**Hand-over after the visit: full-size bipedal humanoid robot**

The customer is a start-up that writes walking software. It wants an adult-size, two-legged humanoid robot to lend to its first research partners. Volume is ten a year, with the first two in users' hands within six months.

What they need:

- Twenty driven axes. Hips, knees and ankles must swing the legs fore and aft at 500°/s or more, for running trials.
- It climbs stairs with 170 mm risers, and stands for long spells with bent knees.
- It lifts a tote of 8.2 kg between both arms. Pressing on the tote is enough; fingers aren't needed. Reach is at least 500 mm from the shoulder.
- Under 1.85 m standing straight. It walks through an 800 mm doorway with its arms down.
- 55 kg at most, so that two people can lift it.
- Two hours of mixed use on a 59 V battery. One person changes the battery in five minutes.
- It carries the partners' depth camera (124 x 29 x 26 mm), aimed at the ground just ahead, and two computers of 130 x 110 x 44 mm.

In the lab it hangs from a hoist by two tethers, always when switched off. The shackles have 12 mm pins. If it falls, one tether alone may catch it, with 5.2 kN.

A button on the robot and a radio stop must both cut the limbs' power, while the computers keep logging.

It is used in dry rooms, at 10 to 35 °C.

Money: €60,000 a robot for parts and assembly, and €10,000 in all for tooling. They expect to change the outer shape after the first users have had their say. Processes and suppliers are up to us.

**Design reasoning**

## What a stair asks of the legs

I start with estimated masses: trunk 15.6 kg, each leg 17.3, each arm 5.1. That makes 60.4 kg, already over the target. With the tote it is 68.6 kg, or 673 N, and I size for that.

A thigh of 345 mm and a shank of 372 give adult height. With the foot on a 170 mm step and the hip crouched 391 above the ankle, the knee stands 300 ahead of the ankle. It carries all but the lower leg: 64.8 kg x 9.81 x 0.30 = 191 N m. Waiting on two bent legs, with the knees 261 ahead, takes 30.5 x 9.81 x 0.261 = 78 N m each.

| Axis | Load case | Needs, N m | Rated / peak, N m |
|---|---|---|---|
| Hip yaw | turning the leg | to be tested | 34 / 100 |
| Hip roll | one leg: 9.81 x (34 x 0.118 + 17.3 x 0.236) | 79 | 80 / 240 |
| Hip pitch | 34 kg, 0.3 m ahead, on two hips | 50 | 80 / 240 |
| Knee | stair | 191 | 80 / 240 |
| Ankle pitch | on the toe: 673 x 0.118 | 79 | 30 / 85 |
| Ankle roll | on the sole's edge: 673 x 0.032 | 21.5 | 7 / 22 |
| Shoulder pitch, roll | straight arm: 4.1 kg at 0.537 m, arm's 5.1 kg at about 0.25 m; roll also squeezes the tote, 67 N x 0.537 m | 34; 36 | 34 / 100, 30 / 85 |
| Arm yaw | squeezing the tote, friction 0.6: 67 N x 0.275 | 18 | 30 / 85 |
| Elbow | 40 N x 0.275, before the forearm's own weight | 11 | 30 / 85 |

## Three drives for eighteen axes

Each drive has a frameless motor, a single-stage cycloidal reducer and one crossed-roller output bearing, which takes tilting loads without a second support. The large one gives 11 N m x 25 x 0.9 = 248 N m, taken as a peak of 240. At 600°/s its motor turns at 2,500 rpm. The hoist holds the robot when it is off, so there are no brakes. Away from it, either stop would let the robot collapse, so a tether from a travelling hoist must stay on whenever people are within its falling reach.

| Choice | Taken | Rejected | Why |
|---|---|---|---|
| Drive sizes | 132, 108 and 78 mm | 132 everywhere | 9.6 kg more in bought drive parts |
| Knee drive | at the hip, with a rod | on the knee axis | 1.5 kg of bought parts at 345 mm adds 0.18 kg m² to the swinging leg |
| Ankle roll | 0.31 kg servo on the heel | second 78 mm drive in the calf | 0.56 kg of bought parts, and another rod |
| Covers | printed | moulded | 18 shapes would leave about €550 a mould |

## A hip that still fits a doorway

The yaw drive hangs under the pelvis. A bracket runs back from it to the roll drive, whose yoke carries the pitch drive on the leg's inner side. The knee drive sits outside the thigh, on the pitch axis, and ends about 200 mm from the robot's middle. The arms set the width: held 3° out, so that the hands pass the knee drives, they reach about 270.

## Pulling the knee from the hip

A 45 mm crank, a 345 mm rod and an equal lever form a parallelogram. The lever leans 25° forward on a straight knee, so it stays 25° from dead centre at both ends of the 130° range. There the rod carries 240 / (0.045 x sin 25°) = 12.6 kN.

The rod's body is 22 x 20, against buckling; I estimate 47 kN, still to be tested. Its tongues narrow to 12 x 14 to enter the forks. The eyes are weakest: 12,600 / ((24 - 16) x 12) = 131 MPa on average in 7075. Each step pulls on them, so the notch at the bore and fatigue must still be worked out. Such a force would tilt an overhung crank, so the crank has a second journal in the thigh frame. Metal stops with pads meet it 1.5° beyond the range.

## Ankles as strong as the sole is wide

A calf drive pitches the foot through a 50 mm crank and a rod with spherical ends, which carries up to 2.8 kN. The rod runs outside the ankle and loads the outer bearing with 2.8 x 59.5 / 31 = 5.4 kN. With half the weight, the spherical plain bearing's liner sees 5,740 / (18 x 7) = 46 MPa, where about 100 is usual; its wear is still to be worked out.

The roll servo holds 22 N m, so the sole may reach 22 / 673 = 33 mm to each side. I make it 64 wide. The servo gives torque only, through a spline; a bush and a ball bearing carry the foot.

## A trunk that hangs by its own sides

Two 8 mm side plates run from the pelvis to a lifting eye each, so the tether's pull passes through no screw above the pelvis. The eye's net section carries 5,200 / ((30 - 13) x 8) = 38 MPa on average. The battery stands between the plates in the waist and slides out backward. The computers hang on a bulkhead above it.

Both stops break the contactor's coil. The computers have their own converter ahead of the contactor, so they run on.

## Ten a year, and no moulds for the skin

| Pieces | Material | Process |
|---|---|---|
| Drive cases, lids, neck | 6061 | turned; each case's bearing seat and its neighbour in one chucking |
| Output flanges | 7075 | turned, holes milled |
| Rotor shafts, most pins | 42CrMo4 | turned; most running seats ground |
| Knee rod's pins | 100Cr6 | turned, hardened, ground |
| Wire tubes; ankle rods | stainless 304; 303 | faced and ground; turned |
| Pelvis, limb frames, cranks, knee rods, feet | 7075 | milled |
| Camera bracket, upper arm ties | 6061 | milled |
| Trunk plates | 6061 | laser-cut, drilled, tapped |
| Covers, head, hip bumpers | PA12 | powder-printed, painted |
| Head panels | acrylic | laser-cut |
| Soles; hand stubs | rubber | laser-cut sheet; moulded, then bonded to turned cores |

Printing needs no draft and lets the shape change between robots. Of the pieces we make, only the hand stub needs a mould. Thigh covers, shoulder brackets, forearms and side plates serve both sides.

Motors, reducers, bearings, roll servos, battery, computers and plugs are bought.

## Cables that follow the joints

One chain of power and CAN runs down each limb, spliced in the plug at every drive but the last. Plugs are screwed to the drive cases, so the cables don't pull on the boards. Slack loops cover each joint's range; the one for arm yaw hangs free in front of the armpit. A leg has 9 mm cable as far as a fuse on the thigh, and 6 mm beyond it.

## Building and opening it

Drives are built and run in first. Pelvis, side plates, decks and head follow. Each leg is completed on the bench and screwed under the pelvis with six M5; each arm goes on its shoulder with six M4. The chest, waist and back covers go on last. The battery comes out after four door screws, one plug and two bar screws.

## Against the brief

- Twenty axes: met, six a leg and four an arm.
- Leg speed: 600°/s designed, to be tested.
- Stairs: at 1.1 times the weight the knee needs 191 x 1.1 = 210 N m of its 240 peak, and the crouch uses 54° of the ankle's 55°. The climb is to be tested.
- Standing bent: not shown. 78 of 80 N m rated is too close on estimated masses; the knee's load must be worked out again from weighed parts, and its heat tested.
- Tote: the arms need at most 36 N m of a peak of 85, but the ankles fall short under it, as told below. Straight arms exceed the shoulder's ratings (36 N m on 30 in roll), so only briefly. Grip to be tested.
- Reach: met, 568 mm against 500.
- Height: met, 1,653 mm against 1,850.
- Doorway: met, about 540 mm wide with the arms 3° out, against 800.
- Mass: missed, about 60.4 kg. At least 5.4 kg must come out, plus whatever stronger ankle drives and yokes add, first from the legs' milled frames and drive cases, whose strength then has to be worked out again.
- Two hours: 558 Wh allows 279 W, of which the computers may take 65. The drives' draw in mixed use must be worked out against the rest, then tested.
- Battery change in five minutes: to be tested.
- Camera and computers: met, with room for 124 x 29 x 26 and twice 130 x 110 x 44 mm; the camera looks 60° down, at the floor 0.7 to 0.8 m ahead of it, as the knees are bent or straight.
- Shackles: met, the eyes are 13 mm. Tether catch: not shown; the four M4 screws between each side plate and the pelvis must be worked out, and the catch tested.
- Stops: met by the circuit; to be tested on the robot.
- Dry rooms, 10 to 35 °C: open until the heat of drives and computers is tested at 35 °C. The drives' cable notches aren't sealed, so no splashes.
- Price, tooling and six months: not shown, as nothing is costed; prices and delivery times must be had from suppliers before release. Printed covers, laser-cut plates and shared drives serve them.

Trade-offs, the first three of which can't stay as they are:

- Ankle roll: missed. It has only 0.5 N m to spare standing still, and a step that puts 1.1 times the weight on the sole's edge already asks 23.7 N m of its 22. The robot could tip on to someone, so it needs a stronger servo, sized for walking loads still to be worked out; that adds weight at the foot. It can grow only in length, as the foot is already hollowed beneath it, and the sole's rear screws, close behind it, must then find another place.
- Ankle pitch: missed. The same step on the toe asks 673 x 1.1 x 0.118 = 87.4 N m of its 85, and the robot could tip forward. The calf needs a stronger drive, sized for the same walking loads; that adds weight to the shank, and room for it must still be found.
- Strength of the roll yoke and arm yoke: missed. At peak torque, small spots of both are estimated to pass yield. Both must be thickened there until they stay safely below it, at some cost in mass, as a cracked yoke could drop the robot or the tote. Room for that must still be found, with the thigh and the shoulder's roll drive only 1 to 2 mm away.
- Limbs can meet each other or the body, and an arm rolled in and turned 90° touches its shoulder. So the motion computer must hold a list of the barred joint combinations, taken from the model, and stop the limbs short of them whatever the walking software asks. That list has yet to be drawn up, and then tested on the hoist.

The model that follows has none of these changes yet. I won't release it until yokes, both ankle drives and mass are put right; the travelling hoist must be there before the first free walk.

design.py (build123d, millimetres) builds the pieces and their assembly, and ends with product, the parts list, where each made piece names the folder of its shop programs. Its other words: bodies: what moves as one, the first standing still; joins: how the copies of a body hold; joints: a tree, each at 0 in the pose drawn; loops: pins that close a linkage; couples: gears, screws, belts and cables; cables: drawn only; order: each copy with the way it comes from, and how far; show: about six seconds of the product at work; yearly: how many are made in a year; spec: the ratings, loads, sizes and flows of such a product; drives: what moves each axis; tools: tool points with their payload; balances: it walks, flies, swims or balances. Part 1 of 5:

FILE: design.py
"""It faces -y; its left is +x. Limbs are drawn for the left side."""

import functools
import math
from typing import NamedTuple

from build123d import *


# ---------------------------------------------------------------- skeleton
HIP_X = 118                 # hip yaw axis from the middle
HIP_ROLL_Z = 38             # hip roll axis above the hip pitch axis
LEG_X = -4                  # plane of the leg from the yaw axis
THIGH, SHANK = 345, 372
ANKLE_Z = 50                # ankle pitch axis above the floor
ANKLE_ROLL_Z = -8           # ankle roll axis from the ankle pitch axis
SHOULDER_X, SHOULDER_Y, SHOULDER_Z = 208, 26, 601
UPPER_ARM, FOREARM = 262, 306

# ---------------------------------------------------------------- ranges from straight limbs, and speeds in degrees a second
AXES = {"hip yaw": (-40, 40, 570), "hip roll": (-20, 35, 600), "hip pitch": (-30, 105, 600), "knee": (0, 130, 600), "ankle pitch": (-35, 55, 600), "ankle roll": (-20, 20, 300),
        "shoulder pitch": (-60, 160, 570), "shoulder roll": (-10, 120, 570), "arm yaw": (-90, 90, 570), "elbow": (0, 125, 570)}
OVERRUN = 1.5               # knee and elbow meet their stops so far beyond their ranges
PAYLOAD = 8.2               # kg, between the two arms

TOE_IN, HIP_BEND, ANKLE_BEND = 4.5, 31, 44.5
KNEE_BEND = HIP_BEND + ANKLE_BEND
ARM_POSE = {1: (14, 15, -11, 38), -1: (5, 18, -20, 46)}  # left, right: swung back, raised sideways, turned out, elbow bent
HIP_Z = ANKLE_Z + THIGH * math.cos(math.radians(HIP_BEND)) + SHANK * math.cos(math.radians(ANKLE_BEND))

# ---------------------------------------------------------------- screws and fits
PITCH = {2.5: 0.45, 3: 0.5, 4: 0.7, 5: 0.8, 6: 1, 8: 1.25}
CLEARANCE = {2.5: 2.9, 2.9: 3.3, 3: 3.4, 4: 4.5, 5: 5.5, 6: 6.6}
COUNTERBORE = {2.5: 5, 2.9: 6.5, 3: 6.5, 4: 8, 5: 10, 6: 11}
BOSS = {2.9: 9, 3: 10, 4: 13}
CAP, BUTTON, TAPPING, GRUB = "ISO4762", "ISO7380", "TAPPING", "ISO4026"
HEADS = {(CAP, 2.5): (4.5, 2.5), (CAP, 3): (5.5, 3), (CAP, 4): (7, 4), (CAP, 5): (8.5, 5),
         (BUTTON, 3): (5.7, 1.65), (BUTTON, 4): (7.6, 2.2), (BUTTON, 5): (9.5, 2.75), (BUTTON, 6): (10.5, 3.3), (TAPPING, 2.9): (5.5, 2.4)}
TAPPING_PILOT = 2.2
LEAD_IN = 0.4               # chamfer on turned edges and on the mouths of seats
PRESS, SNUG, SLIP, PILOT, BOND = 0.03, 0.01, 0.04, 0.12, 0.06  # on the diameter: press fit, bearing seat, sliding fit, housing's pilot, glue line
DOWEL = (5, 16, 9.5)        # between two links: diameter, length, how deep it is pressed in
COVER_WALL = 2.5
CLAMP = 0.3                 # gap that lets the screws clamp a bearing's ring, which is made up to 0.12 under its width
RELIEF = 0.5                # of a face that must not touch
TRUNK_CABLE, LIMB_CABLE = 9, 6  # two cores of 6 mm2 as far as the thigh's fuse, of 2.5 mm2 elsewhere, each with a CAN pair
CLIP = (6, 9, 1.2)          # P-clip: from its screw to the cable's side, width, strap
LEG_FUSE, LEG_FUSE_CAP = (16, 46, 14), (14, 24, 9)  # in-line holder on the thigh, where the chain goes over to the thin cable: width, length, height; its cap
POCKET_R = 6.5              # inside corners take a 12 mm end mill


# ---------------------------------------------------------------- drives
class Socket(NamedTuple):
    """A board's socket with two poles for power and two for CAN."""
    name: str
    w: float
    h: float
    deep: float
    pins: tuple             # the two power pins, across it
    pin_d: float
    row: float              # from its mouth to the pins
    amps: tuple             # continuous, peak


XT30 = Socket("XT30", 15.5, 5.2, 14, (-5.2, -0.2), 2, 12, (15, 30))
XT60 = Socket("XT60", 22, 8.2, 16, (-7.2, 0), 3, 13.5, (30, 60))
XT90 = Socket("XT90", 27, 10.5, 20, (-8.5, 2.5), 4, 16, (45, 90))


class Drive(NamedTuple):
    """One size of hollow cycloidal actuator. Its mounting face is z = 0, the output looks along +z and the plug along +y."""
    name: str
    d: float                # outside diameter
    wall: float             # of the motor case
    nose: tuple             # pilot: diameter, height
    proud: float            # output face in front of the mounting face
    lip: float              # from the nose's end to the output bearing
    bearing: tuple          # sealed crossed-roller bearing: bore, outside, width
    ring: tuple             # reducer's pin ring: outside, pin circle
    gear_l: float
    hub: tuple              # carrier's pilot in the output flange: diameter, depth
    motor: tuple            # stator's bore, magnet ring's bore, length
    journal: tuple          # rotor bearing: name, bore, outside
    tube_d: float
    case_bolts: tuple       # thread, circle, length
    output_bolts: tuple     # thread, circle, length through flange and carrier
    dowel_d: float
    lid: tuple              # under the screw heads, room inside
    board_d: float
    pad: tuple              # gap pad under the bridge: width, from and to the axis
    lead_hole: float
    cans: tuple             # the bridge's polymer capacitors: microfarads, diameter, height, and their angles on each side
    socket: Socket
    cable: float
    ratio: int
    torque: tuple           # rated, peak, N m: the motor's, times the ratio, less a tenth


LARGE = Drive("Large", 132, 8, (102, 7), 9, 3, (80, 96, 8), (104, 92), 16, (62, 3), (92, 80, 18), ("6803", 17, 26), 12, (4, 124, 60), (5, 48, 17), 6, (6, 13), 104, (40, 40, 25), 8.5, (68, 10, 10, (-34, -6, 62)), XT60, TRUNK_CABLE, 25, (80, 240))
MEDIUM = Drive("Medium", 108, 7, (92, 7), 9, 3, (70, 86, 8), (92, 81), 15, (56, 4), (70, 60, 16), ("6803", 17, 26), 12, (4, 101, 60), (5, 44, 16), 6, (8.5, 10), 84, (34, 31, 19), 7, (68, 10, 10, (-29, 4)), XT30, TRUNK_CABLE, 21, (34, 100))
SMALL = Drive("Small", 78, 6, (60, 5), 7, 7.5, (50, 66, 8), (67, 58), 12, (42, 6.5), (44, 36, 18), ("6801", 12, 21), 8, (3, 72, 65), (4, 31, 17), 3, (10, 10), 62, (22, 21.5, 15.5), 4.8, (22, 8, 8, (4, 42)), XT30, LIMB_CABLE, 43, (30, 85))
RING_FLANGE, RING_DOWEL = 3, (3, 4)  # of the pin ring, between the two cases; diameter and height of its two pins, which take its torque into the gear case
RING_SLOT = 0.15            # their holes there are drawn out so far each way along the radius, so that only the pilot centres the ring
JOURNAL_W = 5
SPRING = (2, 0.3, 0.4)      # wave spring on the front rotor bearing: fitted height, strip, how much higher it is when free
MOTOR_WALL = 6              # carries the rear rotor bearing, and takes the bridge's heat through the gap pad
BOARD_SEAT, BOARD_RIM, BOARD_T, PAD_SQUEEZE = 3, 6.5, 1.6, 0.5
CAN_ROOM = 1.2              # the capacitors stand under the board, in holes of the motor wall that are so much wider
TUBE_BUSH = (0.5, 6)        # wall and length of the bush in the rotor shaft's rear end, which centres the wire tube
ENCODER = (30, 1.4, 1.3)    # steel-backed nonius ring: outside, thickness, from the board, which leaves 0.4 over its sensor
ENCODER_HUB = (27, 4.4, 0.8)  # diameter, thickness, shoulder for the wire tube
SET_SCREW = (2.5, 4)
LID_T, LID_BORE, LID_CAP = 2.5, 32, (36, 0.8, 2, 0.4)  # the rubber cap: diameter, head, skirt's wall, how much wider that is than the bore
SPOKES, SPOKE_DEPTH = 6, 1.2
LID_SPOKES = {LARGE: (8, 30, 54, 4.5), SMALL: (4, 20.5, 30, 2.5)}  # width, from, to, and the corners of the pockets between them
RIBS = (32, 7, 2)           # on the black large gear case: count, diameter and depth of the flutes between them
PLUG_HEAD, PLUG_LUG = 12, (10, 3)  # the overmould's length outside the case; width and thickness of its screw lug
TIE_LENGTH = 45
LARGE_GRIP, SMALL_GRIP = 3, 3  # of a link under the sunk heads of its output screws
DOWEL_OUT = 4               # the carrier's two pins stand so far out of the output flange

# ---------------------------------------------------------------- hip, from the yaw axis at the height of the pitch axis
YAW_LAYERS = ((54, 104), (30, 95))  # half width and underside of its two layers
YAW_BEVEL = (7.5, -11)      # room for the raised thigh: height of the front edge, and where the bevel runs out
YAW_ROOT_R, YAW_POCKET = 8.5, (19, 51.5, 96, 14.5)  # fillet behind the layers; half width, front, back and depth of the pocket under the plug
YAW_FLUTES = (16, 14, 2)    # round the front half of its rim: count on the whole circle, diameter, depth
ROLL_RING_Y = (96, 108)
YOKE_X = (-37, -29)         # ring that carries the pitch drive
YOKE_HUB_Y, YOKE_HUB_R, YOKE_BOSS = (81, 95), 40, 72
YOKE_Z = (HIP_ROLL_Z - YOKE_HUB_R, 72)  # bottom and top of its neck
YOKE_SIDE = [(95, YOKE_Z[0]), (67, YOKE_Z[0], 8.5), (67, -68, 56), (-72, -68, 66), (-74, 12, 20), (-34, YOKE_Z[1], 14), (95, YOKE_Z[1])]
YOKE_NECK = (68, 8)         # behind the pitch drive, from here on, the yoke is so much thicker for the roll torque
BUMPER = (56, 11, 4)        # diameter, height of the dome and of its rim

# ---------------------------------------------------------------- thigh, from the hip in the plane of the leg
THIGH_X, THIGH_PLATE = 24, 8
HUB_ROOM_R = 58
HUB_HOLES = (18, 46, (-45, 0, 45))  # diameter, radius and angles, behind the crank's way
KNEE_CRANK, KNEE_LEVER_ANGLE = 45, 25  # the lever leans so far forward on a straight knee
KNEE_BUSH = (20, 23, 11.5, 30, 1.45)  # flanged and PTFE-lined: bore, outside, length, flange, its thickness; 35 MPa at peak torque
KNEE_EYE_R, KNEE_GAP = 24, 15
KNEE_COLLAR, KNEE_COLLAR_X = (22, 1.2), 12  # of the knee shaft, sunk in the shank's outer cheek: diameter and thickness; its seat
KNEE_WASHER, KNEE_FLOAT = (24, 42, 1.5), 0.1  # PTFE-lined, outside each eye: bore, outside, thickness; the play under each cap
KNEE_CAP, KNEE_CAP_PILOT = (38, 2), (15, 4.5)  # diameter and thickness; diameter and length of its pilot in the knee shaft
ROD_BUSH, CRANK_BUSH = (14, 16, 12), (14, 16, 8)  # PTFE-lined; the rod's 12.6 kN at peak torque and either end of the range give 75 and 56 MPa
KNEE_PIN_HEAD, KNEE_PIN_END, CRANK_JOURNAL_BORE = (17, 1.5), 12, 8
CIRCLIP = (11.5, 1.1, 1, 1.4)  # DIN 471 for a shaft of 12: the groove's diameter and width, the ring's thickness, the collar behind it
CIRCLIP_FACE = (20, 13)     # spot face for it in the shank's lever, so that the pin passes the thigh plate: diameter, its floor from the middle
CRANK_R, CRANK_FLOOR = 31, 5.5  # the floor of its fork passes so near its axis
KNEE_STOP, STOP_PAD = (-3.5, 11, 14), (14, 26, 2)  # lug in the hub: front, back, top; its pad: length, width, thickness
STOP_ARM = 27               # from the axis to the pad, along the crank's flank
ROD_W, ROD_H, ROD_EYE_R = 12, 14, 12
ROD_NECK = (24, 20)         # from the eye, radius
ROD_BODY = (22, 20)         # width and depth between the two forks, against buckling
ROD_TONGUE, ROD_SHOULDER_R = 72, 10  # from each eye, the rod is slim as far as the crank's cheeks reach; the radius with which it widens there
THIGH_OUTLINE = [(0, 0, 66), (0, -THIGH, KNEE_EYE_R), (64, -268, -40), (22, -190, 22)]
THIGH_WINDOWS = [[(-44, -78, 6), (14, -78, 6), (-33, -152, 6)], [(17, -104, 6), (15, -188, 6), (-24, -170, 6)],
                 [(-26, -185, 5), (12, -203, 5), (-19, -256, 5)], [(11, -224, 4), (11, -314, 4), (-13, -314, 4), (-14, -268, 4)]]
SPINE_FRONT = [(-90, -32), (-55, -32), (-55, -10), (KNEE_STOP[0], -40), (KNEE_STOP[0], -64, 3), (27, -72, 7), (25, -216), (90, -226), (90, -400), (-90, -400)]
SPINE_SCREWS, SPINE_DOWELS = [(41, -96), (38, -145), (32, -206)], [(40, -120), (36, -168)]
THIGH_COVER_SCREWS = [(34, -186), (-49, -70)]

# ---------------------------------------------------------------- shank, from the knee
FORK_X, FORK_SLOT, SHIN_X = 13.5, 6.5, 9.5
CALF, CALF_X = (10, -105), (18, 24)  # ankle pitch drive, and the ring that carries it
CALF_PAD = 52               # the shank is thicker so far above and below the drive
ANKLE_CRANK, ANKLE_CRANK_T, ANKLE_CRANK_BOSS, ANKLE_CRANK_R = 50, 7, (16, 6), (22, 11)
SHIN_WINDOWS = [[(-43, -18, 6.5), (-20, -28, 6.5), (10, -28, 6.5), (14, -54, 6.5), (-38, -66, 6.5)], [(-24, -162, 4.5), (12, -168, 4.5), (-15, -208, 4.5)], [(10, -186, 4.5), (8, -256, 4.5), (-12, -226, 4.5)]]
SHANK_COVER_SCREWS = [(-16, -218), (4, -292)]
ROD_END = (8, 12, 24, 36)   # ISO 12240-4: bore and thread, ball's width, head, length to the end of the shank
ROD_BALL, ROD_RING, ROD_SHANK = 15.9, 9, (12.5, 16, 16)  # its ball, the width of its eye; its shank, its collar and the depth of its thread
ROD_PIN_HEAD, ROD_PIN_SEAT = (11, 1.5), 10.5  # the rod's 2.8 kN at peak torque bend the pin with 335 MPa
ROD_WASHER, JAM_NUT = (5.3, 10, 1), (15, 4)  # ISO 7089 M5; ISO 4035 M8 over its corners
ANKLE_ROD_D = 12

# ---------------------------------------------------------------- ankle and foot, from the ankle pitch axis
LUG_R, LUG_GAP = 21, 10.5
ANKLE_BEARING = (12, 22, 10)
ANKLE_RACE, ANKLE_BALL = 7, 18  # width of its outer ring, diameter of its sphere
ANKLE_CAP = (36, 3.5)
BRIDGE_Y = (-31, -24)
BLOCK_BACK, BLOCK_TOP, HEEL_LEVER = (26, 32.5), 12, 9  # its rear wall; half height of the lever at its side
FORK_PLAY, FORK_LEAD_IN = 0.3, 1  # on each side of the shank's boss
HEEL_LUG_Y, HEEL_LUG_R, HEEL_LUG_BASE = (35, 45), 25.5, 22
HEEL_BEARING = (20, 32, 7)  # 6804
ROLL_SERVO, ROLL_SERVO_TORQUE = (50, 52), (7, 22)  # diameter, length; the smallest that holds the robot on the edge of a sole
ROLL_SERVO_PILOT, ROLL_SERVO_OUTPUT, ROLL_SERVO_BOLT_CIRCLE = (29, 2), (22, 6.5), 44  # diameter and length of each
ROLL_SPLINE, ROLL_SPLINE_L = (6, 13, 16, 3.5), 14  # ISO 14 on its output: count, root, outside, width; 40 MPa on the flanks at peak torque
TRUNNION_BUSH, TRUNNION_SEAT = (8, 10, 7.5, 15, 0.95), 14  # flanged, as the knee's; the trunnion lies so deep in the instep
TOE, HEEL, FOOT_W, SOLE_T, FOOT_T = -118, 116, 64, 12, 8
INSTEP_W, FOOT_TAPERS = 22, (-60, 96)  # the plate thins toward toe and heel from here
FOOT_KEEL = (14, 4)         # width and height of the rib from the instep to the heel lug
FOOT_SADDLE = (15, 3.5)     # half width and depth, under the roll drive
SOLE_SCREWS = [(19, -92), (24, 100)]
FOOT_TOP = SOLE_T + FOOT_T - ANKLE_Z

# ---------------------------------------------------------------- arm, from the shoulder's roll axis
BRACKET_X, BRACKET_R = (-60, -46), 32
ARM_RING = 6                # rings that carry the small drives
SHOULDER_RING_Y = -27
ARM_PLATE, ARM_PLATE_R = 7, 31
SHELF_Z = (-48, -41)
UPPER_W, UPPER_X, UPPER_WEB, UPPER_SLOT = 50, (-12, 28), 3.5, 18
UPPER_TIE = (-211, 8, (-6, 12))  # closes the channel above the elbow: height, thickness, its screws
ELBOW_STOP = (30, 5)        # rib behind the elbow plate: inner radius, height
UPPER_COVER_SCREWS = [(-15, -124), (15, -182)]
FOREARM_W, FOREARM_HEAD = 30, (-48, -80)
FOREARM_DOWELS = [(0, FOREARM_HEAD[0] - 5), (0, FOREARM_HEAD[1] + 5)]  # they take the elbow's torque, 3.9 kN each at its peak
FOREARM_SLOT = (-114, -194, 20)  # from, to, width
FOREARM_COVER_SCREWS = [(-13, -64), (-8, -212)]  # into the elbow plate, and into the forearm
COUPLER = (13, 40)          # it hangs in the elbow's cable: diameter, length
STUB = (48, 62)             # diameter, length
STUB_CORE = (24, 30)

# ---------------------------------------------------------------- torso, from the middle of the hip pitch axes
PELVIS_Z = (168, 180)
PELVIS_OUTLINE = [(-152, -43, 16), (152, -43, 16), (152, 76, 12), (124, 103, 12), (-124, 103, 12), (-152, 76, 12)]
PELVIS_WINDOWS = [[(-68, 44, 10), (68, 44, 10), (68, 92, 10), (-68, 92, 10)], [(x, y, POCKET_R) for x, y in ((-68, -34), (68, -34), (68, -17), (-68, -17))]]
PELVIS_NOTCH = (94, 138, 40, 120)  # the leg's cable is laid in from behind, and swings in it with the hip
PELVIS_POCKET = (37, 73, -8, 34)
SIDE_X, DECK_T, TOP_DECK_T = (79, 87), 6, 8
SIDE_FRONT, SIDE_CHEST, SIDE_BACK, SIDE_TOP = -24, -38, 100, 662
SHELF_TOP, MID_DECK_TOP = 218, 378
BULKHEAD_Y = 22
BATTERY = (146, 116, 150)   # 16S2P of 21700 cells
BATTERY_GRIP = (44, 252, 322, 24)  # recess for the fingers behind its bar: half width, bottom, top, depth
COMPUTER, COMPUTER_Z, PORT_PLUG = (130, 44, 110), (438, 592), 15  # the gap between them takes plugs that stand so far out
POWER_BOARD, POWER_BOARD_Z, SPACER = (130, 110), 566, 10
NECK_Y, NECK_TOP, NECK_D, NECK_FLANGE = 6, 733, 40, 70
CAMERA, CAMERA_AT, CAMERA_TILT = (29, 124, 26), (-143, 620), 30


# ================================================================ sketch and feature helpers
def polar(r, angle):
    return r * math.cos(math.radians(angle)), r * math.sin(math.radians(angle))


def circle_of(d, count, start=0.0):
    return [polar(d / 2, start + k * 360 / count) for k in range(count)]


def both(points):
    """The points, and their mirror images in x."""
    return [*points, *((-p[0], *p[1:]) for p in points[::-1])]


def chain(runs):
    """A face from arcs (start, middle, end) or corners (point,), joined by lines."""
    edges = []
    for run, following in zip(runs, runs[1:] + runs[:1]):
        if len(run) == 3:
            edges.append(Edge.make_three_point_arc(*run))
        if (run[-1] - following[0]).length > 1e-5:
            edges.append(Edge.make_line(run[-1], following[0]))
    face = Face(Wire(edges))
    return face if face.normal_at().Z > 0 else -face


def rounded(points):
    """A polygon of (x, y) or (x, y, corner radius)."""
    corners, runs = [Vector(*p[:2]) for p in points], []
    for k, (p, at) in enumerate(zip(points, corners)):
        if len(p) < 3 or not p[2]:
            runs.append((at,))
            continue
        a, b = (corners[k - 1] - at).normalized(), (corners[(k + 1) % len(points)] - at).normalized()
        half = math.acos(a.dot(b)) / 2
        back = p[2] / math.tan(half)
        runs.append((at + a * back, at + (a + b).normalized() * (p[2] / math.sin(half) - p[2]), at + b * back))
    return chain(runs)


def grown(points, by):
    """The same polygon, a little larger all round."""
    return Face(rounded(points).outer_wire().offset_2d(by, Kind.INTERSECTION))


def belt(circles):
    """The outline of a belt run anticlockwise round circles (x, y, radius); a negative radius is a hollow."""
    normals = []
    for (x0, y0, r0), (x1, y1, r1) in zip(circles, circles[1:] + circles[:1]):
        normals.append(math.atan2(y1 - y0, x1 - x0) - math.acos((r0 - r1) / math.hypot(x1 - x0, y1 - y0)))
    runs = []
    for k, (x, y, r) in enumerate(circles):
        a, b = normals[k - 1], normals[k]
        sweep = (b - a) % math.tau if r > 0 else -((a - b) % math.tau)
        runs.append(tuple(Vector(x + r * math.cos(a + f * sweep), y + r * math.sin(a + f * sweep)) for f in ((0, 0.5, 1) if r else (0,))))
    return chain(runs)


def box(u0, u1, v0, v1, r=0.0):
    return rounded([(u0, v0, r), (u1, v0, r), (u1, v1, r), (u0, v1, r)])


def pair(u0, u1, v0, v1, r):
    """A box and its mirror image."""
    return [box(u0, u1, v0, v1, r), box(-u1, -u0, v0, v1, r)]


def disc(d, u=0.0, v=0.0):
    return Face(Wire.make_circle(d / 2, Plane((u, v, 0))))


def slot(a, b, width):
    return belt([(*a, width / 2), (*b, width / 2)])


def pad(axis, faces, a, b, mode=Mode.ADD):
    """Extrudes outlines along an axis from a to b. They are drawn in (y, z) for "x", (x, z) for "y" and (x, y) for "z"."""
    plane = {"x": Plane.YZ.offset(min(a, b)), "y": Plane.XZ.offset(-max(a, b)), "z": Plane.XY.offset(min(a, b))}[axis]
    with BuildSketch(plane) as sketch:
        add(faces)
    extrude(sketch.sketch, abs(b - a), dir=plane.z_dir, mode=mode)


def pocket(axis, faces, a, b):
    pad(axis, faces, a, b, Mode.SUBTRACT)


def broken(profile, edge=LEAD_IN):
    """A turned profile of (r, z), or (r, z, chamfer), with its outside corners chamfered."""
    area = sum(p[0] * q[1] - q[0] * p[1] for p, q in zip(profile, profile[1:] + profile[:1]))
    out = []
    for before, p, after in zip(profile[-1:] + profile[:-1], profile, profile[1:] + profile[:1]):
        at = Vector(*p[:2])
        a, b = Vector(*before[:2]) - at, Vector(*after[:2]) - at
        size = p[2] if len(p) > 2 else min(edge, 0.4 * a.length, 0.4 * b.length)
        if p[0] > 0 and size > 0.1 and abs(a.dot(b)) < 1e-6 and b.cross(a).Z * area > 0:
            out += [tuple(at + way.normalized() * size)[:2] for way in (a, b)]
        else:
            out.append(tuple(p[:2]))
    return out


def ring(inside, outside, z0, z1):
    return [(inside / 2, z0), (outside / 2, z0), (outside / 2, z1), (inside / 2, z1)]


def flanged(bore, outside, length, flange, thick):
    """A bush, from its flange's back along z."""
    return [(bore / 2, -thick), (flange / 2, -thick), (flange / 2, 0), (outside / 2 + PRESS / 2, 0), (outside / 2 + PRESS / 2, length - thick), (bore / 2, length - thick)]


def spun(profile):
    """A solid of revolution about z."""
    return Solid.revolve(Face(Wire.make_polygon([(r, 0, z) for r, z in profile])), 360, Axis.Z)


def turn(profile, edge=LEAD_IN):
    with BuildSketch(Plane.XZ) as sketch:
        Polygon(*broken(profile, edge), align=None)
    revolve(sketch.sketch, Axis.Z)


def facing(origin, z, y=None):
    """A place whose z and y look the given ways."""
    y = y or ((0, 0, 1) if abs(z[2]) < 0.9 else (0, 1, 0))
    return Location(Plane(origin, Vector(y).cross(Vector(z)), z))


def mirrored(place):
    """The same place on the other side of x = 0."""
    plane = Plane(place)
    (ox, oy, oz), (xx, xy, xz), (zx, zy, zz) = plane.origin, plane.x_dir, plane.z_dir
    return Location(Plane((-ox, oy, oz), (xx, -xy, -xz), (-zx, zy, zz)))


def cut(tools):
    add(list(tools), mode=Mode.SUBTRACT)


def seat(place, d, depth, through=0.0):
    """A bore with a lead-in, going down from the place; through: the diameter of a hole that goes on."""
    floor = [(through / 2, -depth), (through / 2, -depth - 3), (0, -depth - 3)] if through else [(0, -depth)]
    cut([place * spun([(0, 0), (d / 2 + LEAD_IN, 0), (d / 2, -LEAD_IN), (d / 2, -depth), *floor])])


def drilled(places, d, depth, lead_in=0.0):
    """Holes that end in the drill's point."""
    tool = spun([(0, 0), (d / 2 + lead_in, 0), *[(d / 2, -lead_in)] * (lead_in > 0), (d / 2, -depth), (0, -depth - 0.18 * d)])
    cut(place * tool for place in places)


class Bolts(NamedTuple):
    """Screws whose heads bear on the xy plane of their places and pass through grip of the piece that they hold."""
    places: list
    d: float
    length: float
    grip: float
    kind: str = CAP

    @property
    def name(self):
        return f"Tapping screw {self.d:g}x{self.length:g}" if self.kind == TAPPING else f"{ {CAP: 'Cap', BUTTON: 'Button', GRUB: 'Set'}[self.kind]} screw M{self.d:g}x{self.length:g}"

    def moved(self, place):
        return self._replace(places=[place * p for p in self.places])

    def paired(self):
        return self._replace(places=self.places + [mirrored(p) for p in self.places])


def spots(axis, at, points):
    """Places at points of a face that looks along "+x", "-y" and so on, and lies at that coordinate."""
    k, way = "xyz".index(axis[1]), [0, 0, 0]
    way[k] = 1 if axis[0] == "+" else -1
    return [facing((*p[:k], at, *p[k:]), tuple(way)) for p in points]


def clearance(bolts, sink=0.0):
    """Clearance holes, counterbored by sink."""
    r, wide = CLEARANCE[bolts.d] / 2, COUNTERBORE[bolts.d] / 2
    tool = spun([(0, -bolts.grip), (r, -bolts.grip), (r, 0), *([(wide, 0), (wide, sink), (0, sink)] if sink else [(0, 0)])])
    cut(place * tool for place in bolts.places)


def tapped(bolts, through=0.0):
    """Their threads: blind, with the core hole going on, or through a wall of that thickness."""
    r, pitch = bolts.d / 2, PITCH[bolts.d]
    end = -math.ceil(bolts.length + 1.6 * pitch)
    core, floor = r - pitch / 2, end - math.ceil(2 * pitch)
    rest = [(r, -bolts.grip - through), (0, -bolts.grip - through)] if through else [(r, end), (core, end), (core, floor), (0, floor - 0.36 * core)]
    tool = spun([(0, -bolts.grip), (r, -bolts.grip), *rest])
    cut(place * tool for place in bolts.places)


def piloted(bolts):
    """Pilot holes for tapping screws."""
    drilled([place * Pos(0, 0, -bolts.grip) for place in bolts.places], TAPPING_PILOT, bolts.length - bolts.grip + 1)


def bosses(bolts, above, below=None):
    """Pillars round the screws, from above their heads down to what they hold on to."""
    below = bolts.grip if below is None else below
    return [place * Solid.make_cylinder(BOSS[bolts.d] / 2, above + below, Plane((0, 0, -below))) for place in bolts.places]


def clip_bolt(place):
    """The screw of a cable clip that lies on the xy plane of the place, and holds a cable along y."""
    return Bolts([place * Pos(0, 0, 2 * CLIP[2])], 3, 8, 2 * CLIP[2], BUTTON)


def on_edge(outline, x, z):
    """A place on the rear edge of a limb's side outline, with y running up the limb."""
    edge = max((e for e in outline.edges().filter_by(GeomType.LINE) if ((e @ 0).Y - z) * ((e @ 1).Y - z) < 0), key=lambda e: e.center().X)
    low, high = sorted((edge @ 0, edge @ 1), key=lambda p: p.Y)
    up = (high - low).normalized()
    return facing((x, low.X + (z - low.Y) * up.X / up.Y, z), (0, up.Y, -up.X), (0, up.X, up.Y))


def evenly(rows, step=12):
    """Rows at even steps, on curves that pass through the given ones and never overshoot them."""
    gaps = [math.hypot(b[0] - a[0], max(abs(v - u) for u, v in zip(a[1:5], b[1:5]))) for a, b in zip(rows, rows[1:])]
    rates = [[(v - u) / h for u, v in zip(a, b)] for a, b, h in zip(rows, rows[1:], gaps)]
    slopes = [rates[0], *([2 * p * q / (p + q) if p * q > 0 else 0 for p, q in zip(a, b)] for a, b in zip(rates, rates[1:])), rates[-1]]
    out, count = [], max(round(sum(gaps) / step), 4)
    for i in range(count + 1):
        s, k = i * sum(gaps) / count, 0
        while k < len(gaps) - 1 and s > gaps[k]:
            s, k = s - gaps[k], k + 1
        t, h = s / gaps[k], gaps[k]
        out.append([(1 + 2 * t) * (1 - t) ** 2 * a + t * (1 - t) ** 2 * h * p + t * t * (3 - 2 * t) * b + t * t * (t - 1) * h * q
                    for a, b, p, q in zip(rows[k], rows[k + 1], slopes[k], slopes[k + 1])])
    return out


def skin(rows, wall=0.0, ends=(-1, -1), creases=(), step=16):
    """A body lofted along z through bevelled sections (z, x0, x1, y0, y1, front bevel in x and y, rear bevel in x and y, corner radius); it folds at the creases.
    With wall: the room inside it; ends: how far the room stops short of the first and last row (negative: it runs out)."""
    folds = [0, *(k for k, row in enumerate(rows) if row[0] in creases), len(rows) - 1]
    runs = [evenly(rows[a:b + 1], step) if b - a > 1 else [list(r) for r in rows[a:b + 1]] for a, b in zip(folds, folds[1:])]
    way = math.copysign(1, rows[-1][0] - rows[0][0])
    for end, inward, short in ((0, 1, ends[0]), (-1, -1, ends[1])) if wall else ():
        run = runs[end]
        while (gap := inward * way * (run[end + inward][0] - run[end][0])) < short + 1:
            short -= gap
            run.pop(end)
        run[end] = [u + short / gap * (v - u) for u, v in zip(run[end], run[end + inward])]
    line = [runs[0][0], *(row for run in runs for row in run[1:])]
    wires = []
    for k, (z, *sides, fx, fy, bx, by, r) in enumerate(line):
        a, b = line[max(k - 1, 0)], line[min(k + 1, len(line) - 1)]
        x0, x1, y0, y1 = (v + (-1) ** i * wall * min(math.hypot(1, (b[i + 1] - a[i + 1]) / (b[0] - a[0])), 2) for i, v in enumerate(sides))
        fx, fy, bx, by = (v * (1 - 0.55 * wall / max(w, v)) for v, w in ((fx, fy), (fy, fx), (bx, by), (by, bx)))
        corners = [(x0, y0 + fy), (x0 + fx, y0), (x1 - fx, y0), (x1, y0 + fy), (x1, y1 - by), (x1 - bx, y1), (x0 + bx, y1), (x0, y1 - by)]
        wires.append(Pos(0, 0, z) * rounded([(*c, max(r - wall, 1)) for c in corners]).outer_wire())
    starts = [sum(len(run) - 1 for run in runs[:k]) for k in range(len(runs))]
    first, *rest = (Solid.make_loft(wires[k:k + len(run)]) for k, run in zip(starts, runs))
    return first.fuse(*rest) if rest else first


def prism(axis, face, a, b):
    with BuildPart() as part:
        pad(axis, face, a, b)
    return part.part


def other_hand(piece):
    with BuildPart() as part:
        add(piece.mirror(Plane.YZ))
    return part.part


# ================================================================ drives
class Levels(NamedTuple):
    """Faces along a drive's axis, from the front."""
    bearing: float
    hub: float
    journal: float
    gears: float
    web: float
    flange: float
    motor: float
    stator: float
    wall: float
    rear: float
    board: float
    encoder: float
    rim: float
    end: float


def levels(s):
    bearing = s.nose[1] - s.lip
    gears = bearing - s.bearing[2]
    hub = gears + s.hub[1]
    web = min(s.proud - s.output_bolts[2] - 0.5, gears - 2)
    motor = gears - s.gear_l
    stator = motor - 1.5
    wall = stator - s.motor[2] - 1
    rear = wall - MOTOR_WALL
    board = rear - BOARD_SEAT
    return Levels(bearing, hub, hub - SPRING[0], gears, web, motor + RING_FLANGE, motor, stator, wall, rear, board, board - BOARD_T - ENCODER[2], rear - s.lid[0], rear - s.lid[1] - LID_T)


def stator_d(s):
    return s.d - 2 * s.wall


def board_pilot_d(s):
    return s.board_d + 2


def case_holes(s):
    return circle_of(s.case_bolts[1], 8, 22.5)


def mount_bolts(s, length=None, points=None):
    """From the lid through the drive into the ring that carries it."""
    return Bolts(spots("-z", levels(s).rim, points or case_holes(s)), s.case_bolts[0], length or s.case_bolts[2], -levels(s).rim)


def rear_bolts(s, length=None, lid=True):
    """From the front through the drive into the piece behind it."""
    return Bolts(spots("+z", 0, case_holes(s)), s.case_bolts[0], length or s.case_bolts[2], -(levels(s).rim if lid else levels(s).rear))


def tie_bolts(s):
    """They keep the drive shut on the bench."""
    return Bolts(spots("-z", levels(s).rim, circle_of(s.case_bolts[1], 2)), 3, TIE_LENGTH, levels(s).flange + CLAMP - levels(s).rim)


def ring_dowels(s):
    return circle_of(s.case_bolts[1], 2, 90)


def ring_slots(s):
    """For each of these pins, the two ends of its slot's centre line, on the slot's floor in the gear case."""
    floor = levels(s).flange + CLAMP + RING_DOWEL[1]
    return list(zip(*([(*p, floor) for p in circle_of(s.case_bolts[1] + 2 * way * RING_SLOT, 2, 90)] for way in (-1, 1))))


def output_bolts(s, grip):
    """Through a link and the output flange into the carrier."""
    d, circle, reach = s.output_bolts
    return Bolts(spots("+z", s.proud + grip, circle_of(circle, 6)), d, grip + reach, grip)


def carrier_bolts(s):
    """The same, as the flange and the carrier see them."""
    return output_bolts(s, 0)._replace(grip=s.proud - levels(s).hub + CLAMP)


def dowel_holes(s):
    return circle_of(s.output_bolts[1], 2, 90)


def board_screws(s):
    return circle_of(s.board_d - 7, 4, 45)


def board_bolts(s):
    return Bolts(spots("-z", levels(s).board - BOARD_T, board_screws(s)), 2.5, 6, BOARD_T)


def lead_hole(s):
    return 0, s.lead_hole / 2 + 0.5 - s.board_d / 2


def can_places(s):
    """Midway between the rotor's encoder ring and the rim that the board lies on."""
    return both([polar((ENCODER[0] + s.board_d - 2 * BOARD_RIM) / 4, angle) for angle in s.cans[3]])


def socket_mouth(s):
    return Pos(0, s.board_d / 2, levels(s).board - BOARD_T) * Rot(0, 180, 0)


def plug_bolt(case):
    """It locks a plug to the case, which ends so far outside the socket's mouth."""
    return Bolts(spots("+y", case + PLUG_LUG[1], [(0, -BOARD_T - BOARD_SEAT - MOTOR_WALL / 2)]), 3, 8, PLUG_LUG[1], BUTTON)


def plug_neck(s):
    return (s.d - s.board_d) / 2


def output_face(s, place, grip, thickness, bore=True):
    """The holes in a link that lies on a drive's output: screws, two reamed dowel holes and the cable way."""
    clearance(output_bolts(s, grip).moved(place), thickness - grip)
    for face in spots("-z", s.proud, dowel_holes(s)):
        if thickness > 2 * DOWEL_OUT + 3:
            drilled([place * face], s.dowel_d, DOWEL_OUT + 2, LEAD_IN)
        else:
            seat(place * face, s.dowel_d, thickness)
    if bore:
        cut([place * Pos(0, 0, s.proud) * Solid.make_cylinder((s.tube_d + 4) / 2, thickness)])


def gear_case_profile(s):
    """Its lip bears on the outer ring only, and leaves a narrow gap round the flange in front of the bearing's seals. The ring stands out of its seat, so the ring gear lands on it alone."""
    z, seat_r, throat, pilot = levels(s), s.bearing[1] / 2 - SNUG, s.bearing[0] / 2 + 2.5, s.nose[0] / 2 - PILOT / 2
    return [(throat, s.nose[1]), (pilot, s.nose[1]), (pilot, 0), (s.d / 2, 0), (s.d / 2, z.flange + CLAMP), (s.ring[0] / 2, z.flange + CLAMP), (s.ring[0] / 2, z.gears + RELIEF),
            (seat_r, z.gears + RELIEF), (seat_r, z.bearing), (s.bearing[1] / 2 - 1.5, z.bearing), (s.bearing[1] / 2 - 1.5, z.bearing + RELIEF), (throat, z.bearing + RELIEF)]


def make_gear_case(s, ribbed=False, slotted=True):
    (count, flute, deep), back = RIBS, levels(s).flange + CLAMP
    with BuildPart() as part:
        turn(gear_case_profile(s))
        clearance(rear_bolts(s))
        tapped(tie_bolts(s), through=-back)
        drilled(spots("-z", back, ring_dowels(s)), RING_DOWEL[0], RING_DOWEL[1] + 2, LEAD_IN)
        if slotted:
            for inner, outer in ring_slots(s):
                pocket("z", slot(inner[:2], outer[:2], RING_DOWEL[0]), back, inner[2])
        if ribbed:
            pocket("z", [disc(flute, *p) for p in circle_of(s.d + flute - 2 * deep, count, 180 / count)], back, 0)
    return part.part


def motor_case_profile(s):
    z, bore, seat_r = levels(s), stator_d(s) / 2, s.journal[2] / 2 - SNUG / 2
    shoulder, pilot, rim = z.wall + 1, board_pilot_d(s) / 2 - PILOT / 2, s.board_d / 2 - BOARD_RIM
    return [(bore, z.motor), (s.d / 2, z.motor), (s.d / 2, z.rear), (pilot, z.rear), (pilot, z.board), (rim, z.board), (rim, z.rear),
            (seat_r - 1.2, z.rear), (seat_r - 1.2, z.wall - JOURNAL_W), (seat_r, z.wall - JOURNAL_W), (seat_r, z.wall), (bore - 1.5, z.wall), (bore - 1.5, shoulder), (bore, shoulder)]


def make_motor_case(s):
    z = levels(s)
    with BuildPart() as part:
        turn(motor_case_profile(s))
        clearance(mount_bolts(s))
        clearance(tie_bolts(s))
        tapped(board_bolts(s), through=z.wall - z.board)
        tapped(plug_bolt(plug_neck(s)).moved(socket_mouth(s)))
        pocket("z", disc(s.lead_hole, *lead_hole(s)), z.wall, z.board)  # phase and thermistor leads
        pocket("z", [disc(s.cans[1] + CAN_ROOM, *p) for p in can_places(s)], z.wall, z.rear)
    return part.part


def lid_profile(s):
    z, room, ceiling = levels(s), board_pilot_d(s) / 2, levels(s).end + LID_T
    crown = s.case_bolts[1] / 2 - HEADS[CAP, s.case_bolts[0]][0] / 2 - 0.25
    return [(room, z.rear), (s.d / 2, z.rear), (s.d / 2, z.rim, 1), (crown, z.rim), (crown, z.end, 1), (LID_BORE / 2, z.end), (LID_BORE / 2, ceiling),
            (room - 0.5, ceiling), (room - 0.5, z.board - 0.5), (room, z.board - 0.5)]


def crown_d(s):
    return 2 * lid_profile(s)[3][0]


def socket_way(s):
    return box(-s.socket.w / 2 - 0.75, s.socket.w / 2 + 0.75, s.board_d / 2 - 8, s.d)


def spoke_pocket(spoke, inner, outer, corner):
    apex, flank = spoke / 2 / math.sin(math.pi / SPOKES), 180 / SPOKES
    face = ((disc(2 * outer) - disc(2 * inner)) & (Pos(apex) * rounded([(0, 0), polar(2 * outer, -flank), polar(2 * outer, flank)]))).face()
    return face.fillet_2d(corner, [v for v in face.vertices() if abs(v.Y) > 1])


def make_lid(s):
    z = levels(s)
    with BuildPart() as part:
        turn(lid_profile(s))
        clearance(mount_bolts(s))
        clearance(tie_bolts(s))
        pocket("z", socket_way(s), z.rear, z.end + LID_T)
        if s in LID_SPOKES:
            pocket("z", [Rot(0, 0, k * 360 / SPOKES) * spoke_pocket(*LID_SPOKES[s]) for k in range(SPOKES)], z.end, z.end + SPOKE_DEPTH)
    return part.part


def make_lid_cap():
    """A blanking plug, from the lid's face along z."""
    d, head, wall, tight = LID_CAP
    r = (LID_BORE + tight) / 2
    with BuildPart() as part:
        turn([(0, 0), (r - wall, 0), (r - wall, -LID_T), (r, -LID_T), (r, 0), (d / 2, 0), (d / 2, head), (0, head)], 0.3)
    return part.part

def flange_profile(s):
    """Its journal ends short of the bearing's ring, so that the carrier clamps the ring; the wire tube stops on the step in its bore."""
    z, tube, bore, race = levels(s), s.tube_d / 2, s.tube_d / 2 - 1, s.bearing[0] / 2 + SNUG / 2
    return [(bore, s.proud), (s.bearing[0] / 2 + 2, s.proud), (s.bearing[0] / 2 + 2, z.bearing), (race, z.bearing), (race, z.gears + CLAMP),
            (s.hub[0] / 2, z.gears + CLAMP), (s.hub[0] / 2, z.hub), (tube, z.hub), (tube, s.proud - 1), (bore, s.proud - 1)]


def make_output_flange(s):
    with BuildPart() as part:
        turn(flange_profile(s))
        clearance(carrier_bolts(s))
        for face in spots("-z", levels(s).hub, dowel_holes(s)):
            seat(face, s.dowel_d, s.proud - levels(s).hub)
    return part.part


def rotor_web(s):
    """Front and rear face of the disc that carries the magnets."""
    middle = levels(s).stator - s.motor[2] / 2
    return middle + 2, middle - 2


def eccentric_bore(s):
    return s.journal[1] + 1


def encoder_bore(s):
    return s.tube_d + 3


def tube_bush(s):
    return s.tube_d, s.tube_d + 2 * TUBE_BUSH[0], TUBE_BUSH[1]


def rotor_shaft_profile(s):
    """From the front: journal, the eccentric's larger seat, the magnets' disc, journal, and the encoder ring's spigot, with the seat of the wire tube's bush in it."""
    z, r, bore, bush = levels(s), s.journal[1] / 2 + SNUG / 2, s.tube_d / 2 + 0.25, tube_bush(s)[1] / 2
    (front, back), tight, spigot, magnets = rotor_web(s), (eccentric_bore(s) + PRESS) / 2, (encoder_bore(s) - BOND / 2) / 2, s.motor[1] / 2 - BOND / 2
    step, end = z.journal - JOURNAL_W - 0.3, z.board + ENCODER[2]
    return [(bore, z.journal), (r, z.journal), (r, step), (tight, step), (tight, z.motor), (r + 1.4, z.motor), (r + 1.4, front), (magnets, front), (magnets, back),
            (r + 1.4, back), (r + 1.4, z.wall), (r, z.wall), (r, end + ENCODER[1]), (spigot, end + ENCODER[1]), (spigot, end), (bush, end), (bush, end + TUBE_BUSH[1]), (bore, end + TUBE_BUSH[1])]


def make_rotor_shaft(s):
    with BuildPart() as part:
        turn(rotor_shaft_profile(s))
        if s is not SMALL:
            pocket("z", [disc(round(s.motor[1] / 4.4), *p) for p in circle_of((s.motor[1] + s.journal[1]) / 2 + 2, 6)], *rotor_web(s))
    return part.part


def wire_tube_profile(s):
    """Its front end is bonded in the output flange, and its rear end runs in the rotor's bush, 4 from the output's encoder ring."""
    return ring(s.tube_d - 2, s.tube_d - SLIP, levels(s).encoder - ENCODER[1] - ENCODER_HUB[1] + ENCODER_HUB[2], s.proud - 1)


def make_wire_tube(s):
    with BuildPart() as part:
        turn(wire_tube_profile(s), 0.3)
    return part.part


def encoder_hub_profile(s):
    """It carries the output's encoder ring, whose face is z = 0, and comes off the wire tube to free the board."""
    (d, thick, shoulder), ring_t, spigot, tube = ENCODER_HUB, ENCODER[1], (encoder_bore(s) - BOND / 2) / 2, s.tube_d / 2
    end = -ring_t - thick
    return [(tube, 0), (spigot, 0), (spigot, -ring_t), (d / 2, -ring_t), (d / 2, end), (s.tube_d / 2 - 1, end), (s.tube_d / 2 - 1, end + shoulder), (tube, end + shoulder)]


def hub_screw(s):
    (d, length), head = SET_SCREW, (s.tube_d - SLIP) / 2 + SET_SCREW[1]
    return Bolts(spots("-y", -head, [(0, -ENCODER[1] - ENCODER_HUB[1] / 2)]), d, length, head - ENCODER_HUB[0] / 2, GRUB)


def make_encoder_hub(s):
    with BuildPart() as part:
        turn(encoder_hub_profile(s))
        tapped(hub_screw(s), through=(ENCODER_HUB[0] - s.tube_d) / 2 + 1)
    return part.part


def make_encoder_ring(s):
    return make_ring(encoder_bore(s), ENCODER[0], 0, ENCODER[1], 0)


def board_holes(s):
    """Diameter and place: wire tube and four screws."""
    return [(s.tube_d + 2, 0, 0), *((2.7, *p) for p in board_screws(s))]


def make_driver_board(s):
    with BuildPart() as part:
        pad("z", disc(s.board_d), 0, BOARD_T)
        pocket("z", [slot(lead_hole(s), (0, -s.board_d), s.lead_hole), *(disc(*hole) for hole in board_holes(s))], 0, BOARD_T)
        pocket("z", [disc(s.socket.pin_d, x, s.board_d / 2 - s.socket.row) for x in s.socket.pins], 0, BOARD_T)
    return part.part


def make_gap_pad(s):
    """It sticks to the motor wall, and is drawn free, so it reaches into the board."""
    (wide, outer, inner), z = s.pad, levels(s)
    with BuildPart() as part:
        pad("z", box(-wide / 2, wide / 2, -outer, -inner, 1), z.rear, z.board - PAD_SQUEEZE)
    return part.part


def make_ring(inside, outside, z0, z1, edge=0.3):
    """Bearing rings, bushes, magnet and encoder rings, to their catalogue sizes."""
    with BuildPart() as part:
        turn(ring(inside, outside, z0, z1), edge)
    return part.part


def make_bush(bore, outside, length):
    return make_ring(bore, outside + PRESS, 0, length)


def make_flanged_bush(*sizes):
    with BuildPart() as part:
        turn(flanged(*sizes), 0.3)
    return part.part


def make_bearing_ring(sizes, outer):
    """The balls are drawn as one rib in the outer ring, which runs in the inner ring's groove"""
    bore, outside, width = sizes
    split, middle, ball = bore / 2 + 0.16 * (outside - bore) + 0.05 * outer, width / 2, 0.07 * (outside - bore)
    other, half = (outside / 2, ball) if outer else (bore / 2, ball + 0.05)
    with BuildPart() as part:
        turn([(other, 0), (split, 0), (split, middle - half), (split - ball, middle - half, 0), (split - ball, middle + half, 0), (split, middle + half), (split, width), (other, width)], 0.3)
    return part.part


def make_cross_roller_ring(s, outer):
    bore, outside, width = s.bearing
    split = (bore + outside) / 2
    return make_ring(*((split + 0.1, outside) if outer else (bore, split)), levels(s).gears, levels(s).bearing)


def spring_sizes(s):
    return s.journal[2] - 4.5, s.journal[2] - 0.5


def make_wave_spring(s):
    (fitted, strip, more), (inside, outside) = SPRING, spring_sizes(s)
    low, high, r = -more / 2, fitted + more / 2, outside / 2
    bow = lambda z, way: (Vector(-way * r, z), Vector(0, z + high - low - strip), Vector(way * r, z))
    with BuildPart() as part:
        pad("y", chain([bow(low, 1), bow(low + strip, -1)]), -r, r)
        pad("z", disc(outside - 0.1) - disc(inside), low, high, Mode.INTERSECT)
    return part.part


def make_stator(s):
    z, (bore, _, length) = levels(s), s.motor
    outside, coils = stator_d(s) - BOND, 12 if s is SMALL else 18
    with BuildPart() as part:
        turn(ring(bore, outside, z.stator - length, z.stator), 0.3)
        with BuildSketch(Plane.XY.offset(z.stator)) as gaps:  # between the coils' ends
            with PolarLocations((bore + outside) / 4 - 2, coils):
                Rectangle((outside - bore) / 2 + 2, 2)
        extrude(gaps.sketch, -2.5, mode=Mode.SUBTRACT)
    return part.part


def make_magnet_ring(s):
    return make_ring(s.motor[1], s.motor[0] - 1, levels(s).stator - s.motor[2] + 2, levels(s).stator - 2)


def eccentric_d(s):
    return s.journal[2] + 6


def make_ring_gear(s):
    """Open to the front, where discs and carrier go in. It has one pin more than the ratio; the pins are left off, and the pressed-in grease shield is drawn as one with it"""
    z, inside, outside, pilot = levels(s), s.ring[1] / 2, s.ring[0] / 2 - SLIP / 2, stator_d(s) / 2 - SLIP / 2
    shield = s.journal[1] / 2 + 1.9
    lip = s.bearing[1] / 2 - 1.5  # clamps the output bearing
    with BuildPart() as part:
        turn([(inside, z.gears - 0.8), (lip, z.gears - 0.8), (lip, z.gears), (outside, z.gears), (outside, z.flange), (s.d / 2 - 0.3, z.flange), (s.d / 2 - 0.3, z.motor),
              (pilot, z.motor), (pilot, z.motor - 1.2), (shield, z.motor - 1.2), (shield, z.motor - 0.4), (inside, z.motor - 0.4)], 0.3)
        clearance(mount_bolts(s))
        clearance(tie_bolts(s))
        for p in ring_dowels(s):
            add(Pos(*p) * spun(broken(ring(0, RING_DOWEL[0] - SLIP, z.flange - 1, z.flange + RING_DOWEL[1]), 0.3)))
    return part.part


def make_carrier(s):
    """With its six output pins and the two cycloid discs on them; their lobes and their throw are left off"""
    z, bore, hub, plate = levels(s), s.journal[2] / 2 + SNUG, s.hub[0] / 2 - SLIP / 2, s.bearing[0] / 2 + 2
    inside, outside, middle = eccentric_d(s) + 0.4, s.ring[1] - 1, (z.web - 0.5 + z.motor) / 2
    circle, room = (inside + outside) / 2, (outside - inside) / 2
    discs = disc(outside) - disc(inside) - [disc(round(0.65 * room), *p) for p in circle_of(circle, 6)]
    with BuildPart() as part:
        turn([(bore, z.hub - CLAMP), (hub, z.hub - CLAMP), (hub, z.gears), (plate, z.gears), (plate, z.web), (bore, z.web)], 0.3)
        tapped(carrier_bolts(s), through=z.hub - z.web)
        pad("z", [disc(round(0.35 * room), *p) for p in circle_of(circle, 6, 30)], z.web, z.motor)
        pad("z", discs, z.web - 0.5, middle + 0.25)
        pad("z", discs, middle - 0.25, z.motor)
        for p in dowel_holes(s):
            add(Pos(*p) * spun(broken(ring(0, s.dowel_d - SLIP / 2, z.gears - 1, s.proud + DOWEL_OUT))))
    return part.part


def make_eccentric(s):
    """The twin eccentric with its rollers. Its collar is reached through the carrier, to press it on, and then backs the front bearing."""
    z, r, collar = levels(s), eccentric_bore(s) / 2, s.journal[1] / 2 + 1.4
    with BuildPart() as part:
        turn([(r, z.journal - JOURNAL_W), (collar, z.journal - JOURNAL_W), (collar, z.web - 0.5), (eccentric_d(s) / 2, z.web - 0.5), (eccentric_d(s) / 2, z.motor), (r, z.motor)], 0.2)
    return part.part


def make_socket(socket):
    """It lies on the board, with its mouth at y = 0 looking along +y."""
    w, h = socket.w, socket.h
    with BuildPart() as part:
        pad("y", rounded([(-w / 2, 0), (w / 2, 0), (w / 2, h, 1), (-w / 2, h, 1)]), -socket.deep, 0)
        pocket("y", plug_nose(socket, 0), -socket.deep / 2, 0)
    return part.part


def plug_nose(socket, play):
    """Keyed by two bevelled corners."""
    w, low, high = socket.w / 2 - 1 - play, 0.8 + play, socket.h - 0.8 - play
    return rounded([(-w, low), (w, low), (w, high - 1), (w - 1, high), (1 - w, high), (-w, high - 1)])


def plug_body(socket, cable, count):
    """The overmould round that many cables side by side."""
    wide, high = max(count * (cable + 1) + 4, socket.w), max(cable + 4, socket.h)
    return box(-wide / 2, wide / 2, (socket.h - high) / 2, (socket.h + high) / 2, 2)


def make_plug(socket, cable):
    """For the power board, at whose edge it hangs."""
    with BuildPart() as part:
        pad("y", plug_body(socket, cable, 1), 0, PLUG_HEAD)
        pad("y", plug_nose(socket, -PRESS / 2), 0.2 - socket.deep / 2, 0)
    return part.part


def make_locked_plug(socket, cable, neck, case_d, count=2):
    """Its head lies on the drive's case and is screwed to it, so the cables pull on the case. The cable that comes and the one that goes on are spliced in the head."""
    (wide, thick), bolt = PLUG_LUG, plug_bolt(neck)
    with BuildPart() as part:
        pad("y", plug_body(socket, cable, count), neck - 3, neck + PLUG_HEAD)
        pad("y", slot((0, bolt.places[0].position.Z), (0, 0), wide), neck - 3, neck + thick)
        pocket("z", disc(case_d, 0, neck - case_d / 2), -20, 20)
        pad("y", box(-socket.w / 2, socket.w / 2, 0, socket.h, 1), 0.1, neck + 1)
        pad("y", plug_nose(socket, 0.05), 0.2 - socket.deep / 2, 0.1)
        clearance(bolt._replace(grip=thick + 1))
    return part.part


def make_drive_plug(s):
    return make_locked_plug(s.socket, s.cable, plug_neck(s), s.d)


def clip_eye(cable):
    return CLIP[0] + cable / 2, cable / 2 + CLIP[2]


def make_cable_clip(cable):
    (_, width, strap), (x, z) = CLIP, clip_eye(cable)
    with BuildPart() as part:
        pad("y", box(-width / 2, x, 0, 2 * strap), -width / 2, width / 2)
        pad("y", disc(cable + 2 * strap, x, z), -width / 2, width / 2)
        pocket("y", disc(cable, x, z), -width / 2, width / 2)
        clearance(clip_bolt(Location()))
    return part.part


def leg_fuse_axis():
    return CLIP[0] + LEG_FUSE[0] / 2, LEG_FUSE[2] / 2


def make_leg_fuse():
    """It is moulded on its two cables, which run along y, and is screwed down by a lug."""
    (wide, length, high), (cap_w, cap_l, cap_h), (x, _) = LEG_FUSE, LEG_FUSE_CAP, leg_fuse_axis()
    with BuildPart() as part:
        pad("y", box(x - wide / 2, x + wide / 2, 0, high, 2), -length / 2, length / 2)
        pad("z", box(x - cap_w / 2, x + cap_w / 2, -cap_l / 2, cap_l / 2, 3), high / 2, high + cap_h)
        pad("z", slot((0, 0), (x, 0), CLIP[1]), 0, 2 * CLIP[2])
        clearance(clip_bolt(Location()))
    return part.part


@functools.cache
def make_screw(kind, d, length):
    head, high = HEADS[kind, d]
    top = [(head / 2, high - 0.1 * d), (head / 2 - 0.1 * d, high)] if kind == CAP else [(head / 2, 0.15 * high), (0.42 * head, 0.55 * high), (0.27 * head, high)]
    tip = [(0.3, -length), (d / 2, 0.8 * d - length)] if kind == TAPPING else [(0.38 * d, -length), (d / 2, 0.12 * d - length)]
    with BuildPart() as part:
        turn([(0, -length), *tip, (d / 2, 0), (head / 2, 0), *top, (0, high)], 0)
        pocket("z", rounded(circle_of(d * (0.92 if kind == CAP else 0.72), 6)), 0.45 * high, high)
    return part.part


def make_set_screw(d, length):
    with BuildPart() as part:
        turn([(0, -length), (0.38 * d, -length), (d / 2, 0.12 * d - length), (d / 2, 0), (0, 0)], 0)
        pocket("z", rounded(circle_of(0.6 * d, 6)), -0.45 * d, 0)
    return part.part


# ================================================================ hip
YAW_DRIVE = facing((0, 0, PELVIS_Z[0] - MEDIUM.proud), (0, 0, 1), (0, 1, 0))
YAW_SEAT_Z = YAW_DRIVE.position.Z + levels(MEDIUM).rear  # top of the yaw bracket
ROLL_DRIVE = facing((0, ROLL_RING_Y[1], HIP_ROLL_Z), (0, -1, 0), (0, 0, 1))
PITCH_DRIVE = facing((YOKE_X[0], 0, 0), (1, 0, 0), (0, 0.5, -0.866))
YAW_BOLTS = rear_bolts(MEDIUM, 50, lid=False)
YOKE_GRIP = ROLL_RING_Y[1] - LARGE.proud - YOKE_HUB_Y[0]
